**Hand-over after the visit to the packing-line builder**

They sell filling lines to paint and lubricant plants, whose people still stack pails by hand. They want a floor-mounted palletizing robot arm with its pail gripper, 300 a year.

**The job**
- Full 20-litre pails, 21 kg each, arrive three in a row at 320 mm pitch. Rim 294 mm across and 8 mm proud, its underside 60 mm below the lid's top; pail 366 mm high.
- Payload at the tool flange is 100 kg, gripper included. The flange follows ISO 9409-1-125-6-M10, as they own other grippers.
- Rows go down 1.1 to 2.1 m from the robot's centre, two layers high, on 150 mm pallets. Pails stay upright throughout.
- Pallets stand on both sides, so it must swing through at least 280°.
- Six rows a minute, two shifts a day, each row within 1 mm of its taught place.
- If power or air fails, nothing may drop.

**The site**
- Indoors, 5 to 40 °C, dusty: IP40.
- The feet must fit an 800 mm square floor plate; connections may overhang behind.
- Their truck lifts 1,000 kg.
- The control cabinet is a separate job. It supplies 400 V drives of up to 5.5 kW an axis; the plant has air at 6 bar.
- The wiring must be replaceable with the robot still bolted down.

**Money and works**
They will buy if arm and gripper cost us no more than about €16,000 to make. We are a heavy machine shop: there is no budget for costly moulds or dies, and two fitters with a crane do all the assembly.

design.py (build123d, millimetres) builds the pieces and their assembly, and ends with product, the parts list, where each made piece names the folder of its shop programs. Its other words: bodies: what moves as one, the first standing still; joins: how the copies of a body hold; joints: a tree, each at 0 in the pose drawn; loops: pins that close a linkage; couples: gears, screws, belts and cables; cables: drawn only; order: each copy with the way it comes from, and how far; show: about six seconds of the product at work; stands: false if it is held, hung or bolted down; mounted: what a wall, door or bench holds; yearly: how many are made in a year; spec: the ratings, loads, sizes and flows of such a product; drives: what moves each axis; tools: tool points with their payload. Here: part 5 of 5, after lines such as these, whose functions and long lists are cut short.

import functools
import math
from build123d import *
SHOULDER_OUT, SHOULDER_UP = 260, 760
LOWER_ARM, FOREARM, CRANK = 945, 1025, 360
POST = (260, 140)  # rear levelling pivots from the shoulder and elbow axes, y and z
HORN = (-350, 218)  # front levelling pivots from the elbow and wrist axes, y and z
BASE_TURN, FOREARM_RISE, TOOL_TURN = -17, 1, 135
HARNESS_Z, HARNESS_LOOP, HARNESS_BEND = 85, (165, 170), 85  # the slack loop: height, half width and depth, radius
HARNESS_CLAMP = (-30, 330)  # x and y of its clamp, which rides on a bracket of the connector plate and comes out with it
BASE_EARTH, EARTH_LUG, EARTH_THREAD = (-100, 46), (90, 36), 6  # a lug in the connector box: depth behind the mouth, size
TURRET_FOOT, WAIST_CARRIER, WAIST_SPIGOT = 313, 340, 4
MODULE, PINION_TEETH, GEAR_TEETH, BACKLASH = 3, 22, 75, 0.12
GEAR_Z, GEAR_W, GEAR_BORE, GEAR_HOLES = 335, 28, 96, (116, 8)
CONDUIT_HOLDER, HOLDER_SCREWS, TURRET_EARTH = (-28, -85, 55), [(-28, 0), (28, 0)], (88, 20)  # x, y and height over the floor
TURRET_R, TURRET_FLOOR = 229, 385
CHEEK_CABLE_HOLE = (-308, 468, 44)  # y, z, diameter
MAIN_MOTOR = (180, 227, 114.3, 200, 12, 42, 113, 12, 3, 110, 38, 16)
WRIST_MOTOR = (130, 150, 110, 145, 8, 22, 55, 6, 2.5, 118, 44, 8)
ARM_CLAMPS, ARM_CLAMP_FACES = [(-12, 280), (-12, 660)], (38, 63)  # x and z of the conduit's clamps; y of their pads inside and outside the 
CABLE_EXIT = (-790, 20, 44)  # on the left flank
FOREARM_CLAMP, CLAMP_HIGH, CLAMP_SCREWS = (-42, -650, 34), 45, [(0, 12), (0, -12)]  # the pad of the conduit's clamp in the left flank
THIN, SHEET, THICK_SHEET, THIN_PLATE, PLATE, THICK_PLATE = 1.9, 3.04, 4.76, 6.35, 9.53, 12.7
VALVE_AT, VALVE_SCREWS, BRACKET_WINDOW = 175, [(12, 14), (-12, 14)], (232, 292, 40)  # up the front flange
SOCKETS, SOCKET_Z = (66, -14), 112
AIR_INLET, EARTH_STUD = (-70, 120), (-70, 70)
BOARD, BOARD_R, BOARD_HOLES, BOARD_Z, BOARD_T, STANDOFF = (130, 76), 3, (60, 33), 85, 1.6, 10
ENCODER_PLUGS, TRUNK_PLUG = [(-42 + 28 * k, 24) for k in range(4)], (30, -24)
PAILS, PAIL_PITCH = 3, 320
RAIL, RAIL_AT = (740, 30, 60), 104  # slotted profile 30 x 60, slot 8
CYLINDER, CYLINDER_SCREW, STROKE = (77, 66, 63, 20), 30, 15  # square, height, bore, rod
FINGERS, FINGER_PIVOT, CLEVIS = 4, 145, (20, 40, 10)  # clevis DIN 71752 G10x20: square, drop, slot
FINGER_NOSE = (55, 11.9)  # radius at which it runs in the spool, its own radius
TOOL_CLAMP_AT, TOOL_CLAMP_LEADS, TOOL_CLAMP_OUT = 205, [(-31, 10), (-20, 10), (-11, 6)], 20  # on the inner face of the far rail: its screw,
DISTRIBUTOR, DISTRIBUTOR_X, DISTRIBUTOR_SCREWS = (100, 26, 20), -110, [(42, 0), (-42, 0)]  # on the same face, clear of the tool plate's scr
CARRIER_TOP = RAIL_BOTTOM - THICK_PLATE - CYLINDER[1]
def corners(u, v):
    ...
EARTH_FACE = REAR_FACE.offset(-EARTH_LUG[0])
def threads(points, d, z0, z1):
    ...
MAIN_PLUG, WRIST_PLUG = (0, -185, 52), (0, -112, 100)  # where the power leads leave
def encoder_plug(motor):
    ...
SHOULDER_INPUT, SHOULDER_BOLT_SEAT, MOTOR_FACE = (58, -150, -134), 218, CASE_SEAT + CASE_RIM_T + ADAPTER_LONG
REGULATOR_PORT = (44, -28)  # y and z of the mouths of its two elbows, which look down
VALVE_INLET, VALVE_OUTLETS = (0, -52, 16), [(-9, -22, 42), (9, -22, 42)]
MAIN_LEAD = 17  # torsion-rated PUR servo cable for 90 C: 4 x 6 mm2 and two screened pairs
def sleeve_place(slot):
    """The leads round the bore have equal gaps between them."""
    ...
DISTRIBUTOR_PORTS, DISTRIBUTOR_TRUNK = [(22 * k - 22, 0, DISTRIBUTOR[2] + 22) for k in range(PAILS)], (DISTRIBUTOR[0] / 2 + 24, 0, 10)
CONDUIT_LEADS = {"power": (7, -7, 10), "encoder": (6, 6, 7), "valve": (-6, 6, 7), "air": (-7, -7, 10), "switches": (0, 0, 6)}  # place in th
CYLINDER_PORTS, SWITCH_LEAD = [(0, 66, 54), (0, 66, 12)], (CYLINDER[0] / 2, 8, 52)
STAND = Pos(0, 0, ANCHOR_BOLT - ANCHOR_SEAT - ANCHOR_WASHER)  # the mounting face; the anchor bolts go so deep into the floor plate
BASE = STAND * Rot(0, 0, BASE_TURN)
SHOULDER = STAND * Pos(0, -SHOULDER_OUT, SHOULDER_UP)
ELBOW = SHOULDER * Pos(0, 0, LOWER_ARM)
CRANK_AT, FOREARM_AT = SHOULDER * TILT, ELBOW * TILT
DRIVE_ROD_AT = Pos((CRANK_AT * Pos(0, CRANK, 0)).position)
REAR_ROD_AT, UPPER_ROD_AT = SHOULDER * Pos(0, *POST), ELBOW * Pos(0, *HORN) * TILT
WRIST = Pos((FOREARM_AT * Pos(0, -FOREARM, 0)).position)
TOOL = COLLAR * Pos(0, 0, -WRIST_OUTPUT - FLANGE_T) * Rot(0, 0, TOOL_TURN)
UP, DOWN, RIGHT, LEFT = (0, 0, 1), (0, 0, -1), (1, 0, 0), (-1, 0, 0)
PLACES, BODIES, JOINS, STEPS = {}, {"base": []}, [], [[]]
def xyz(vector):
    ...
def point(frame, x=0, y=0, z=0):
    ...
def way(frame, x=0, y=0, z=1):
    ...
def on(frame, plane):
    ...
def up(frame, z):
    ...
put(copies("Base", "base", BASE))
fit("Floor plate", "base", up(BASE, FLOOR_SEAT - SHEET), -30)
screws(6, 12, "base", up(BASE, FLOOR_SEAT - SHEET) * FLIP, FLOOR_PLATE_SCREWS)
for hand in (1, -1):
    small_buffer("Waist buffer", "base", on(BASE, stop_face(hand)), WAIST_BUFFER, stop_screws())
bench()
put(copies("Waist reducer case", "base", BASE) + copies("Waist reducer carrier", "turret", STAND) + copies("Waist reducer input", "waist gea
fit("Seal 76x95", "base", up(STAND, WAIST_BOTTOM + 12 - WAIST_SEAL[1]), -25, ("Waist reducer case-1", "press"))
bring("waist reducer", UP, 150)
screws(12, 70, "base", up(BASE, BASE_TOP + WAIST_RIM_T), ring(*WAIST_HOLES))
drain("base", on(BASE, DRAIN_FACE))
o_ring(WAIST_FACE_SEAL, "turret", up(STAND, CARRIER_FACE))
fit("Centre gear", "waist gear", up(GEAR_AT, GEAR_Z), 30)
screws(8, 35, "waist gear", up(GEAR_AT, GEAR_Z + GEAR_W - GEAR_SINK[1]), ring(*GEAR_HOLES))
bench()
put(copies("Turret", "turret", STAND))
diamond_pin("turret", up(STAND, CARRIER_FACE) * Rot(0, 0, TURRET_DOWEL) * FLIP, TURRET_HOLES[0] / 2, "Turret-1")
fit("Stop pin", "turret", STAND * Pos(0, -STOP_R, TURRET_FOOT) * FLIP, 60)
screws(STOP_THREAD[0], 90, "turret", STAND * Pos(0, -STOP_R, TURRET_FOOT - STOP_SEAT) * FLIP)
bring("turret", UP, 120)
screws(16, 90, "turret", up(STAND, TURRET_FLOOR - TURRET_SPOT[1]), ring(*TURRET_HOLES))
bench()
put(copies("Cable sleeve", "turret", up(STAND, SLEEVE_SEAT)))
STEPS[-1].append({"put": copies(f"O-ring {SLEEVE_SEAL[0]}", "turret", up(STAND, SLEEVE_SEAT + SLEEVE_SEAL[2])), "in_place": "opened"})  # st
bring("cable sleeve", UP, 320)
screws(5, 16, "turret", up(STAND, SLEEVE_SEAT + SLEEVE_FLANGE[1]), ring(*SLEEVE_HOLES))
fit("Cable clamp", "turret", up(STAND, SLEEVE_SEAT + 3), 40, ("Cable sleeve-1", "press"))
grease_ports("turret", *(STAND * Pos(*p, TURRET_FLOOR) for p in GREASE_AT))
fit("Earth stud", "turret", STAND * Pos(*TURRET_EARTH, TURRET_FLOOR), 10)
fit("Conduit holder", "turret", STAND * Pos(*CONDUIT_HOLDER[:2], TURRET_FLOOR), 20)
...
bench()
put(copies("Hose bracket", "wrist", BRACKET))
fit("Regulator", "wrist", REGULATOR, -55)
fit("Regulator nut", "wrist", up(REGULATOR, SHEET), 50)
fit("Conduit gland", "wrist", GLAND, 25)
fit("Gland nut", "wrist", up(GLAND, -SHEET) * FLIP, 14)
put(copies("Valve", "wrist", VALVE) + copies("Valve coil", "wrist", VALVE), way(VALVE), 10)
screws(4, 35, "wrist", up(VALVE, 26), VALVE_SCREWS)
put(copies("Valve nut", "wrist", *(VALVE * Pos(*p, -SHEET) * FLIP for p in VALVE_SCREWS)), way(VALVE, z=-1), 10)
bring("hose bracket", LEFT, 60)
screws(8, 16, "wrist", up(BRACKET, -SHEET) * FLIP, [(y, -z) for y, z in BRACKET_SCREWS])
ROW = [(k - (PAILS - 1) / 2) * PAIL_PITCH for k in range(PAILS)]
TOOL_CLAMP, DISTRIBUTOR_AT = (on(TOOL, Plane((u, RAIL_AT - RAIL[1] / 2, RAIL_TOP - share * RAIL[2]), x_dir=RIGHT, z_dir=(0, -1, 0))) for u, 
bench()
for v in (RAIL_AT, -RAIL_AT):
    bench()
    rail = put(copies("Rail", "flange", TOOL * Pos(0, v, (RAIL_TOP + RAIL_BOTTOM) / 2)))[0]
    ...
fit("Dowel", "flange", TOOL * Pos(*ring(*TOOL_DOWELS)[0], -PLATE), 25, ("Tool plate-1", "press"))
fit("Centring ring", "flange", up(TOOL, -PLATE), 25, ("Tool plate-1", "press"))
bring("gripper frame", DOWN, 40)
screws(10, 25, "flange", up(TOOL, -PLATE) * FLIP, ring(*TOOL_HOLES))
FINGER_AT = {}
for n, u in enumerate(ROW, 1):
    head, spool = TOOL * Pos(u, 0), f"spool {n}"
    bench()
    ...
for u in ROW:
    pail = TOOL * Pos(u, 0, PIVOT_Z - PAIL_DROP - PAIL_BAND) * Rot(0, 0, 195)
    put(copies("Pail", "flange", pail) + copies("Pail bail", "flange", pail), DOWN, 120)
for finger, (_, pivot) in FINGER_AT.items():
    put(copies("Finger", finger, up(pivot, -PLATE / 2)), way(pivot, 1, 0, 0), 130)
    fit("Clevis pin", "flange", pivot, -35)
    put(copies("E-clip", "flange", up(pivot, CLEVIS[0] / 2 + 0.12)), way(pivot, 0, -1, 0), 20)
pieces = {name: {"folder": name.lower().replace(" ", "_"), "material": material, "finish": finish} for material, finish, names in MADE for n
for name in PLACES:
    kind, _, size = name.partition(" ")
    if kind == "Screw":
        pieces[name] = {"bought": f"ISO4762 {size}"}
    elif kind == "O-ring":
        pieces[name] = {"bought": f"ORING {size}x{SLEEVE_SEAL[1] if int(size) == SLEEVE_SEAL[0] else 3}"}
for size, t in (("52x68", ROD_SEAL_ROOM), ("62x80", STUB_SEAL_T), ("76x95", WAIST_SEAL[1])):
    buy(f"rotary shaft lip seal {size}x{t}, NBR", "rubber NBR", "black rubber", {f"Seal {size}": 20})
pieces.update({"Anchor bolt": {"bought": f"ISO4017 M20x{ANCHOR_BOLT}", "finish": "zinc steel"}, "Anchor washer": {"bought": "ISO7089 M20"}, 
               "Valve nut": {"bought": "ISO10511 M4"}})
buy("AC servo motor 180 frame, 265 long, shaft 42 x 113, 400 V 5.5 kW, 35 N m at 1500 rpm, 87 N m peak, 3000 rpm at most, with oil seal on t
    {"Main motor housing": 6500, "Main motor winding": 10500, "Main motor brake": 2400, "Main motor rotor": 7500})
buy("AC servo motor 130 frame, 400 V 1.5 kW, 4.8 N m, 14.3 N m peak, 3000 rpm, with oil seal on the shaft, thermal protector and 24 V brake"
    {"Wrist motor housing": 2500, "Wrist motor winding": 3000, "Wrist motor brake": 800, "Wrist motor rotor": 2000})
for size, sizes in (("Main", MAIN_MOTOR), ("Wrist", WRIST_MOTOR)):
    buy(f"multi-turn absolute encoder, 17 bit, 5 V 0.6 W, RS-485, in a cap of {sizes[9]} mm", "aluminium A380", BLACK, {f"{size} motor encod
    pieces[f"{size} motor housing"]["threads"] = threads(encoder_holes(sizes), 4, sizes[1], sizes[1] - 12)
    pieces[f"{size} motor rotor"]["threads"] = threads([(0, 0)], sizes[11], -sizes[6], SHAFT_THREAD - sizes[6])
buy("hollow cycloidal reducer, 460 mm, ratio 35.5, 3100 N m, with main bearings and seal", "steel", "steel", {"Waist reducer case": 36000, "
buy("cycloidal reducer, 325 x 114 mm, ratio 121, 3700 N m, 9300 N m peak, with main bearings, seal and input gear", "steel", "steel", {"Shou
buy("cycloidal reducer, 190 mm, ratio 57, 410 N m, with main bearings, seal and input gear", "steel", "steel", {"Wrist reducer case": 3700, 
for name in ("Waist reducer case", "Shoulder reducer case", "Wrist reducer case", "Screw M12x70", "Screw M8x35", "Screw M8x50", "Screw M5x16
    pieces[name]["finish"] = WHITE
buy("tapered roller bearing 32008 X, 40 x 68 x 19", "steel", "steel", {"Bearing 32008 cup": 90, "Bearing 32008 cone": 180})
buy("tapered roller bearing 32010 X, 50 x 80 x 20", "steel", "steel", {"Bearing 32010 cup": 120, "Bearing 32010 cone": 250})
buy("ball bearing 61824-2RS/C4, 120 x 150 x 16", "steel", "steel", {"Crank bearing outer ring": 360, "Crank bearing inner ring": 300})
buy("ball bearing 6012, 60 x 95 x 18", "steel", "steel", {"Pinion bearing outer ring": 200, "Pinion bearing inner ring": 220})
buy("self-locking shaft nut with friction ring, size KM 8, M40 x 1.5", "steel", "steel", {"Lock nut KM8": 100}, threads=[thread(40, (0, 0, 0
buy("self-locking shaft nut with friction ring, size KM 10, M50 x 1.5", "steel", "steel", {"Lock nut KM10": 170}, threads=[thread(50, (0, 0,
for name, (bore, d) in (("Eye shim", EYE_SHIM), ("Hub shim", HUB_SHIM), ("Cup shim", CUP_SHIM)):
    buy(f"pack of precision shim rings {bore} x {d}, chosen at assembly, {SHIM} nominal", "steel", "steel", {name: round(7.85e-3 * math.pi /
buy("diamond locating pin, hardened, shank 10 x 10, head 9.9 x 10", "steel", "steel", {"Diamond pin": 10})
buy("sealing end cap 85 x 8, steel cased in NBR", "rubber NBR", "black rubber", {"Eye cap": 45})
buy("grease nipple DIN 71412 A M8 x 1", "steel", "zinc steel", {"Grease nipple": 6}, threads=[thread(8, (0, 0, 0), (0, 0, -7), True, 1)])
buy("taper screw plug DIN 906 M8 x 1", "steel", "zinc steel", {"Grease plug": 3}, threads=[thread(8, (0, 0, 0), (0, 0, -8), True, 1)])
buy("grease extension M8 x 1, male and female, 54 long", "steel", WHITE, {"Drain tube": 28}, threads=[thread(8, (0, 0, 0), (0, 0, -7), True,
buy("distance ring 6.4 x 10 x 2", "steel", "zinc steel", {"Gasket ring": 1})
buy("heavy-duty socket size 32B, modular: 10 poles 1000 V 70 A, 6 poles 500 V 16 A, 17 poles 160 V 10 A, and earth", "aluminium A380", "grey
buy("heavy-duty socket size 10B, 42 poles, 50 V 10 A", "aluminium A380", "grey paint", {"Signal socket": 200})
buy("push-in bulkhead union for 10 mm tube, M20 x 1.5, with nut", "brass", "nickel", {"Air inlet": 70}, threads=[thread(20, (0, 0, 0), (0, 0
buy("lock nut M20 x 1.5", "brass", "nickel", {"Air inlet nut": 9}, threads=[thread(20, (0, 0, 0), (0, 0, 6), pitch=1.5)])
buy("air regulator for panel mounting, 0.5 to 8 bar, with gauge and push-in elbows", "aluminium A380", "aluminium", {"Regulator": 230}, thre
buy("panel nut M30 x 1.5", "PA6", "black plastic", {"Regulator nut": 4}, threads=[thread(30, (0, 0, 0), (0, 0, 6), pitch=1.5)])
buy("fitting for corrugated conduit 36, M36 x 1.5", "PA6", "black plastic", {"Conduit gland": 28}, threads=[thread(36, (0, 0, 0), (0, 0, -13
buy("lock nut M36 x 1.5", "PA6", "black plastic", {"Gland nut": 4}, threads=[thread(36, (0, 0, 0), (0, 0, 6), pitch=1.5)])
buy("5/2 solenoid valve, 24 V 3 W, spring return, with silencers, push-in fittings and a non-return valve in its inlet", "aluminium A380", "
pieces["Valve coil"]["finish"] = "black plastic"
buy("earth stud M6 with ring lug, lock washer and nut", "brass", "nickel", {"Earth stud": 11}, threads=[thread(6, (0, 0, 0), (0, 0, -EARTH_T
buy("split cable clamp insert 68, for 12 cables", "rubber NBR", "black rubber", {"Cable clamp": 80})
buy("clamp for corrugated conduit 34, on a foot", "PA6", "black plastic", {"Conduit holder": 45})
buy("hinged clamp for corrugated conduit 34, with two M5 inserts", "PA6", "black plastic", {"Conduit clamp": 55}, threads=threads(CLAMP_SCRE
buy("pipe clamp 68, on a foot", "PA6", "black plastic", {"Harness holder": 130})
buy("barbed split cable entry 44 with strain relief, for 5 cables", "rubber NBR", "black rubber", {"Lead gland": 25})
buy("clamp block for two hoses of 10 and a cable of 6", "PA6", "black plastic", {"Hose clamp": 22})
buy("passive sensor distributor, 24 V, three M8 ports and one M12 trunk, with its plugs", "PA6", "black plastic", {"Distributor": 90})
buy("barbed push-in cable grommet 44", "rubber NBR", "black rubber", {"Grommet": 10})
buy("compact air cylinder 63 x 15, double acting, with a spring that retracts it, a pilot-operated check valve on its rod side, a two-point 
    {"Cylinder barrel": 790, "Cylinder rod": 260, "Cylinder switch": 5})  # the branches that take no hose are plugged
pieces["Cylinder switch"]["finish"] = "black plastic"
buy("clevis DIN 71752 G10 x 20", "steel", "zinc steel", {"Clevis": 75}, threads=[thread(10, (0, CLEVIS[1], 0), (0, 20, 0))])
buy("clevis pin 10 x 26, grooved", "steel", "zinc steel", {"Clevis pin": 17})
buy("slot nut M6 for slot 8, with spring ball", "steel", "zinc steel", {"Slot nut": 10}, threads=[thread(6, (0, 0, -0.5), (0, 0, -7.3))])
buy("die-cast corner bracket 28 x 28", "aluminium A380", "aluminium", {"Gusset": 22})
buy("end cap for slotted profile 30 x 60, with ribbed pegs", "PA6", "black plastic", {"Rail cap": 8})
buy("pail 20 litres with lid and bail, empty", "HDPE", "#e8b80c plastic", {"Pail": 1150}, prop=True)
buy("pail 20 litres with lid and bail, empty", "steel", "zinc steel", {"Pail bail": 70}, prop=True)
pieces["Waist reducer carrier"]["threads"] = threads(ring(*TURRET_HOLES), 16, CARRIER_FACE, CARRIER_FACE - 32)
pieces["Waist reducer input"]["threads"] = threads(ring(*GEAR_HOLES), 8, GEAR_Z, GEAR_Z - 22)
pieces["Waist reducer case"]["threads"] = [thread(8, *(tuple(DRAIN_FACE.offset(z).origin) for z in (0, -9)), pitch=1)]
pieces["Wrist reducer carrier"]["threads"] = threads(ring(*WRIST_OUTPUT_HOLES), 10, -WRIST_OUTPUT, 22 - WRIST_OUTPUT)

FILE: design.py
pieces["Cylinder rod"]["threads"] = threads([(0, 0)], 10, -8, 14)


def hinge(name, carrier, frame, axis=RIGHT, moves=None, **more):
    return {"name": name, "type": "hinge", "on": carrier, "moves": moves or name, "at": point(frame), "axis": list(axis), **more}


def pin(first, second, frame):
    return {"between": [first, second], "at": point(frame), "axis": list(RIGHT)}


def geared(follows, drive, ratio, reducer, n=1):
    return {"follows": follows, "drive": drive, "ratio": ratio, "between": [f"{reducer} reducer input-{n}", f"{reducer} reducer carrier-{n}"], "unit": True}


WAIST_RATIO, SHOULDER_RATIO, WRIST_RATIO = 35.5, 121, 57
joints = [
    # The ranges are the controller's. A buffer lies 1 to 3 degrees beyond each end of the waist, the shoulder, the forearm drive and the elbow.
    hinge("waist", "base", up(STAND, TURRET_FOOT), UP, "turret", range=[BASE_TURN - 160, BASE_TURN + 160]),
    # The two ranges are not free of each other: the controller keeps the angle between the arms within 28 and 150 degrees
    hinge("shoulder", "turret", SHOULDER, moves="lower arm", range=[-40, 80], after={"forearm drive": 20}),
    hinge("forearm drive", "turret", SHOULDER, moves="crank", range=[-14, 88], after={"shoulder": 40}),
    hinge("elbow", "lower arm", ELBOW, moves="forearm"),
    hinge("wrist pivot", "forearm", WRIST, moves="wrist"),
    hinge("tool turn", "wrist", TOOL, UP, "flange", range=[-360, 360]),
    hinge("drive rod", "crank", DRIVE_ROD_AT),
    hinge("elbow plate", "lower arm", ELBOW),
    hinge("rear rod", "turret", REAR_ROD_AT),
    hinge("upper rod", "elbow plate", UPPER_ROD_AT),
    hinge("waist gear", "turret", up(STAND, GEAR_Z), UP),
    hinge("waist rotor", "turret", WAIST_MOTOR, UP),
    hinge("lower arm rotor", "turret", SHOULDER),
    hinge("crank rotor", "turret", SHOULDER),
    hinge("wrist rotor", "wrist", WRIST_MOTOR_AT, UP),
    *({"name": f"release {n}", "type": "slide", "on": "flange", "moves": f"spool {n}", "at": point(TOOL, u, 0, CARRIER_TOP), "axis": list(DOWN), "range": [0, STROKE]} for n, u in enumerate(ROW, 1)),
    *(hinge(finger, "flange", pivot, way(pivot)) for finger, (_, pivot) in FINGER_AT.items()),
]
loops = [
    pin("drive rod", "forearm", FOREARM_AT * Pos(0, CRANK, 0)),
    pin("rear rod", "elbow plate", ELBOW * Pos(0, *POST)),
    pin("upper rod", "wrist", WRIST * Pos(0, *HORN)),
    *({"type": "slot", "between": [spool, finger], "at": point(pivot, FINGER_NOSE[0] - FINGER_PIVOT), "axis": way(pivot), "along": way(pivot, 1, 0, 0)} for finger, (spool, pivot) in FINGER_AT.items()),
]
couples = [
    geared("waist gear", "waist", WAIST_RATIO, "Waist"),
    {"follows": "waist rotor", "drive": "waist gear", "ratio": -GEAR_TEETH / PINION_TEETH, "between": ["Waist pinion-1", "Centre gear-1"]},
    geared("lower arm rotor", "shoulder", SHOULDER_RATIO, "Shoulder"),
    geared("crank rotor", "forearm drive", SHOULDER_RATIO, "Shoulder", 2),
    geared("wrist rotor", "tool turn", WRIST_RATIO, "Wrist"),
]
# At the joints: the motor's torque times the ratio at 80 % efficiency, and no more than the reducer's rating; the peaks are the drives' current limits.
# The arm's weight and the payload ask 2470 N m of the shoulder at full reach, 26 N m of its motor. The main motors give their rated torque without a break to 1500 rpm, half the joints' speed;
# full speed, 2985 rpm and 300 V of back EMF, lies in their short-time zone, and the controller eases off the torque as they near it.
drives = [
    {"joint": "waist", "by": list(waist_motor), "rated": 3100, "peak": 7500, "speed": 148, "brake": True},
    {"joint": "shoulder", "by": list(shoulder_motors["lower arm"]), "rated": 3300, "peak": 8000, "speed": 148, "brake": True},
    {"joint": "forearm drive", "by": list(shoulder_motors["crank"]), "rated": 3300, "peak": 8000, "speed": 148, "brake": True},
    {"joint": "tool turn", "by": list(wrist_motor), "rated": 218, "peak": 650, "speed": 299, "brake": True},
    *({"joint": f"release {n}", "by": [f"Cylinder barrel-{n}", f"Cylinder rod-{n}"], "rated": 1400, "peak": 1700, "speed": 100} for n in range(1, PAILS + 1)),
]
RELEASES = [f"release {n}" for n in range(1, PAILS + 1)]


def stops(body, frame, *places):
    """Corners of a cable's way on one body; a fourth number is the radius there."""
    return [(body, (frame * Pos(*p[:3])).position, *p[3:]) for p in places]


def cable(d, finish, *runs):
    """A cable through its corners, each rounded to a little over three diameters. A corner on no body hangs free."""
    route = [stop for run in runs for stop in run]
    legs = [(b[1] - a[1]).normalized() for a, b in zip(route, route[1:])]
    through = [(*route[0][:2], legs[0])]
    for (body, at, *radius), before, after in zip(route[1:], legs, legs[1:]):
        back = (radius or [3.3 * d])[0] * math.tan(math.radians(before.get_angle(after)) / 2)
        through += [(body, at - before * back, before), (body, at + after * back, after)] if body else []
    through.append((*route[-1][:2], legs[-1]))
    spaced = [b for a, b in zip([None, *through], through) if a is None or (a[1] - b[1]).length > 3]
    return {"d": d, "finish": finish, "through": [[body, xyz(at), xyz(heading)] for body, at, heading in spaced]}


def through_waist(slot, high, before=65):
    """From so far before the base's clamp, through it, round the loop, and up the sleeve to the turret's clamp. A metre and a half lies free between the clamps, and takes the waist's twist."""
    (near, far), (x, y), (a, b, _) = HARNESS_LOOP, HARNESS_CLAMP, Vector(sleeve_place(slot)).rotate(Axis.Z, -BASE_TURN)
    z, r = HARNESS_Z - a, HARNESS_BEND + b
    return (stops("base", BASE, (x + b, y + before, z), (x + b, 135 + b, z, HARNESS_BEND - b), (far + b, 135 + b, z, r), (far + b, -far - b, z, r), (-near - b, -far - b, z, r), (-near - b, b, z, r), (a, b, z, 76 + a))
            + stops("turret", STAND, (*sleeve_place(slot), high)))


def from_socket(socket, u, v):
    """From behind a socket toward the clamp. The loop draws in, and lets the connector plate come 220 off with the clamp."""
    return stops("base", REAR_LID, (SOCKETS[socket] + u, SOCKET_Z + v, THIN_PLATE - 18), (SOCKETS[socket] + u, SOCKET_Z + v, -42))


def from_board(plug, over=145):
    """From a plug of the encoder board, over or under the loop."""
    return stops("base", BOARD_AT, (*plug, BOARD_T), (*plug, 60)) + stops("base", BASE, (-100, plug[0] + 20, over))


def encoder_lead(k, slot, high):
    """From the board, in a bight through the connector box that lets the battery cover come off, and up the waist."""
    lane = 60 + 9 * k
    return from_board(ENCODER_PLUGS[k]) + stops("base", BASE, (lane, 150 + 20 * k, 150), (lane, HARNESS_CLAMP[1] + 40, 140 - 20 * k)) + through_waist(slot, high, 40)


def to_shoulder(hand, dy, *last):
    """Over the turret's floor and out through a cheek."""
    y, z, _ = CHEEK_CABLE_HOLE
    return stops("turret", STAND, (hand * (82 + dy), -60, z - 12 + dy), (hand * (82 + dy), y + dy, z), (hand * 262, y + dy, z), *((hand * x, *rest) for x, *rest in last))


def through_arm(du=0, dv=0):
    """The middle of the conduit, or a lead in it. It passes close by the shoulder and elbow axes; the turret, the lower arm and the forearm each clamp it."""
    shift, r, (x, y, z) = Pos(du, dv, dv), 115, FOREARM_CLAMP
    return (stops("turret", shift * STAND * Pos(*CONDUIT_HOLDER), (0, 14, TURRET_FLOOR), (0, -14, TURRET_FLOOR), (0, -235, TURRET_FLOOR + 6, 170))
            + stops("lower arm", shift * SHOULDER, (-24, -5, 120, r), *((x, ARM_CLAMP_FACES[0] - CLAMP_HIGH, z + past, r) for (x, z), past in zip(ARM_CLAMPS, (-50, 50))))
            + stops(None, shift * ELBOW, (0, 30, 0)) + stops("forearm", shift * FOREARM_AT, (0, -10, 88, r), (0, -260, 70, r), *((x + CLAMP_HIGH, y + past, z, r) for past in (70, -40))))


def to_wrist(lead):
    """Out through the gland in the forearm's left flank, and in a free bow over the wrist pivot."""
    (y, z, _), (du, dv, _) = CABLE_EXIT, CONDUIT_LEADS[lead]
    return through_arm(du, dv) + stops("forearm", FOREARM_AT, (8 + du, y - du, z + dv), (-118 + du, y - du, z + dv)) + stops(None, FOREARM_AT, (-126 + du, y - 150, z + 160 + dv))


def arch(du=0, out=0, start=26):
    """The arched conduit over the wrist, or a line in it."""
    return stops("wrist", GLAND, (du, out, start), (du, out, 136 + out, 108 + out), (du - 47, -213 - out, 136 + out, 108 + out), (du - 47, -213 - out, -96))


def to_gripper(line, du, out=0):
    """Through the arch, and in a free bow to a spiral behind the flange, which ends at the rail's clamp. The spiral pays out 600, and a full turn of the flange either way asks 470 at most."""
    x, r, pitch, y = TOOL_CLAMP_AT + TOOL_CLAMP_LEADS[line][0], 35, 28, 35 - 10 * line
    spiral = [(150 + u, y - k * pitch / 4, 50 + v, r) for k in range(1, 15) for u, v in [corners(r, r)[(2 - k) % 4]]]
    return (arch(du, out, -46) + stops("wrist", WRIST, (out - 61, du - 435, -96 - out, 120)) + stops(None, WRIST, (-270, du - 320, -160 - out))
            + stops("flange", TOOL, (x - 70, y, 50 - r), *spiral, (x, y - 14 * pitch / 4, -15), (x, RAIL_AT - RAIL[1] / 2 - TOOL_CLAMP_OUT, -15)))


LEAD, HOSE, EARTH = "black rubber", "#e8c020 plastic", "#6aa82c plastic"
ENCODER_OUT = encoder_plug(MAIN_MOTOR)
PLUG_X, ENCODER_X = MOTOR_FACE + MAIN_PLUG[2], MOTOR_FACE + ENCODER_OUT[2]
PLUG_Z, ENCODER_Z = SHOULDER_UP + MAIN_PLUG[1], SHOULDER_UP + ENCODER_OUT[1]
cables = [
    # Waist motor and encoder
    cable(MAIN_LEAD, LEAD, from_socket(0, 16, -24), through_waist(9, 440), stops("turret", WAIST_MOTOR, (0, MAIN_PLUG[1], 20), MAIN_PLUG)),
    cable(7, LEAD, encoder_lead(2, 2, 440), stops("turret", WAIST_MOTOR, (56, -130, 60), (56, -130, ENCODER_OUT[2]), (0, -130, ENCODER_OUT[2]), ENCODER_OUT)),
    # Shoulder and forearm motors and encoders
    *(cable(MAIN_LEAD, LEAD, from_socket(0, -16, v), through_waist(slot, 466), to_shoulder(hand, 9, (285, -SHOULDER_OUT, PLUG_Z), (PLUG_X, -SHOULDER_OUT, PLUG_Z))) for hand, slot, v in ((-1, 5, 24), (1, 0, -24))),
    *(cable(7, LEAD, encoder_lead(k, slot, 424), to_shoulder(hand, -10, (290, -292, PLUG_Z - 22), (400, -296, PLUG_Z + 18), (ENCODER_X, -SHOULDER_OUT, PLUG_Z + 56), (ENCODER_X, -SHOULDER_OUT, ENCODER_Z)))
      for hand, slot, k in ((-1, 4, 0), (1, 1, 3))),
    # Wrist motor and encoder, valve lead, air and the lead of the gripper's switches, in a conduit through the arm. The ties that hold the last three to the hose bracket are left out
    cable(34, LEAD, through_arm()),
    cable(10, LEAD, from_socket(0, 16, 10), through_waist(7, 434), to_wrist("power"), stops("wrist", WRIST, (-92, -50, 72), (0, -108, 38)), stops("wrist", WRIST_MOTOR_AT, WRIST_PLUG)),
    cable(7, LEAD, encoder_lead(1, 3, 446), to_wrist("encoder"), stops("wrist", WRIST, (-84, -66, 112), (0, -120, 110)), stops("wrist", WRIST_MOTOR_AT, encoder_plug(WRIST_MOTOR))),
    cable(7, LEAD, from_socket(1, 0, 18), through_waist(8, 446), to_wrist("valve"), stops("wrist", WRIST, (-142, -70, 70), (-160, -280, -104)), stops("wrist", VALVE, (0, VALVE_AT + 22, 16), (0, 82, 16))),
    cable(10, HOSE, stops("base", REAR_LID, (*AIR_INLET, -16), (*AIR_INLET, -42)), through_waist(6, 434), to_wrist("air"),
          stops("wrist", WRIST, (-140, -60, 54), (-142, -200, -104), (-125, -372, -104, 80), (-111, -490, -20, 160)), stops("wrist", REGULATOR, (0, -REGULATOR_PORT[0], -130, 160), (0, -REGULATOR_PORT[0], REGULATOR_PORT[1]))),
    cable(6, LEAD, from_socket(1, 0, 2), through_waist(11, 440), to_wrist("switches"), stops("wrist", WRIST, (-141, -65, 62), (-152, -240, -96), (-164, -370, -40)), to_gripper(2, 0, 9),
          stops("flange", DISTRIBUTOR_AT, (TOOL_CLAMP_AT + TOOL_CLAMP_LEADS[2][0] - DISTRIBUTOR_X, 0, TOOL_CLAMP_OUT), (170, *DISTRIBUTOR_TRUNK[1:]), DISTRIBUTOR_TRUNK)),
    *(cable(3, LEAD, stops("flange", TOOL * Pos(u, 0, CARRIER_TOP), SWITCH_LEAD, (SWITCH_LEAD[0] + 24, *SWITCH_LEAD[1:])), stops("flange", DISTRIBUTOR_AT, (u + SWITCH_LEAD[0] + 24 - DISTRIBUTOR_X, 0, 81 - du), (port[0], 0, 81 - du), port))
      for u, port, du in zip(ROW, DISTRIBUTOR_PORTS, (0, 0, 6))),
    # Trunk to the encoder board, and earth
    cable(12, LEAD, from_socket(1, 0, -16), stops("base", BASE, (52, 410, 52), (52, 110, 36)), from_board(TRUNK_PLUG, 36)[::-1]),
    cable(4, EARTH, stops("base", REAR_LID, (SOCKETS[0], SOCKET_Z - 38, THIN_PLATE - 18), (SOCKETS[0], SOCKET_Z - 38, -50), (*EARTH_STUD, -50), (*EARTH_STUD, -18))),
    cable(4, EARTH, stops("base", REAR_LID, (*EARTH_STUD, -18), (*EARTH_STUD, -34), (50, 44, -28), (50, 44, -58)), stops("base", on(BASE, EARTH_FACE), (*BASE_EARTH, 34), (*BASE_EARTH, 18))),
    cable(4, EARTH, stops("base", REAR_LID, (*EARTH_STUD, -18), (*EARTH_STUD, -70)), through_waist(10, 425), stops("turret", STAND, (*TURRET_EARTH, 425), (*TURRET_EARTH, TURRET_FLOOR + 18))),
    # Regulator to valve, and the arched conduit over the wrist
    cable(10, HOSE, stops("wrist", REGULATOR, (0, *REGULATOR_PORT), (0, REGULATOR_PORT[0], -56)), stops("wrist", VALVE, (0, -92, VALVE_INLET[2]), VALVE_INLET)),
    cable(35, "black plastic", arch()),
]
# From the valve in a slack loop, through the conduit, to the cylinders' two sides
for line, ((x, y, z), (_, v, w), du, far) in enumerate(zip(VALVE_OUTLETS, CYLINDER_PORTS, (-5.5, 5.5), (12, 0))):
    drop = TOOL_CLAMP_AT + TOOL_CLAMP_LEADS[line][0], RAIL_AT - RAIL[1] / 2 - TOOL_CLAMP_OUT
    cables.append(cable(10, HOSE, stops("wrist", VALVE, (x, y, z), (x, y, z + 50), (x, y + 8 - far, z + 160 + far), (3 * x, y + 82 - far, z + 150 + far), (3 * x, y + 36, z + 36), (x, -85, 24)), to_gripper(line, du),
                        stops("flange", up(TOOL, CARRIER_TOP), (*drop, w + 8), (110, v + 82, w + 8), (0, v + 82, w), (0, v + 8, w))))
    cables += [cable(10, HOSE, stops("flange", up(TOOL, CARRIER_TOP), (u + 18, v, w), (u + 70, v, w, 150), (u + PAIL_PITCH / 2, v, w - 14, 150), (u + PAIL_PITCH - 70, v, w, 150), (u + PAIL_PITCH - 18, v, w))) for u in ROW[:-1]]

product = {
    "name": "Four-axis palletizing robot, 100 kg, with a gripper for three pails",
    "yearly": 300,
    "pieces": pieces,
    "bodies": BODIES,
    "joins": JOINS,
    "joints": joints,
    "loops": loops,
    "couples": couples,
    "drives": drives,
    "tools": [{"on": "Tool flange-1", "at": point(TOOL), "payload_kg": 100}],
    # Electrics. The cabinet, with four servo drives, two contactors and the two-channel stop circuit that drops them, plugs in at the base.
    # Rails: 400 V three-phase from each drive (main motors 21 A, 50 A peak, on poles of 70 A and 6 mm2, which bears 26 A in the bundle at 40 C; wrist 3.2 A, 10 A peak, on 1.5 mm2); 24 V 5 A for brakes,
    #   valve and switches; 5 V 1 A for the encoders; 3.6 V 0.4 mA from the lithium cell on the encoder board (8.5 Ah, two years) while the cabinet is off; air at 6 bar.
    # Power socket: one lead to each motor with U, V, W, earth, the brake pair (24 V 1 A, from its drive's brake relay) and the thermistor pair;
    #   its earth pole is wired to the studs on the connector plate, the base and the turret; the wrist is earthed through its motor.
    # Signal socket: the trunk to the encoder board, whose four plugs feed one lead to each encoder (5 V, battery, RS-485 to its drive);
    #   the lead of the gripper's valve (24 V 0.13 A), and that of its distributor, with the "open" and "shut" signals of each cylinder's switch (24 V 0.05 A), both from the cabinet's I/O board.
    #   The arm lifts only when all three say "shut". Without power the valve shuts the hooks; if the air fails or a hose bursts, each cylinder's check valve keeps them shut.
    "cables": cables,
    "order": STEPS[0],
    "show": [
        {"move": {"shoulder": 38, "forearm drive": 42}, "seconds": 1.2},
        {"move": dict.fromkeys(RELEASES, STROKE), "seconds": 0.3},
        {"move": dict.fromkeys(RELEASES, 0), "seconds": 0.3},
        {"move": {"shoulder": -10, "forearm drive": 0}, "seconds": 1.2},
        {"move": {"waist": -100, "tool turn": -45}, "seconds": 1.4},
        {"move": {"shoulder": 52, "forearm drive": 30}, "seconds": 1.2},
        {"move": dict.fromkeys(RELEASES, STROKE), "seconds": 0.3},
        {"move": dict.fromkeys(RELEASES, 0), "seconds": 0.3},
        {"move": {"waist": 0, "shoulder": 0, "forearm drive": 0, "tool turn": 0}, "seconds": 1.6},
    ],
    "stands": False,
    "mounted": ["Base-1", *anchors],
    "spec": {"grams": 840000, "volts": 400, "watts": 5500, "ip": 40, "mates": [["Tool flange-1", "PCD 125"]]},
}
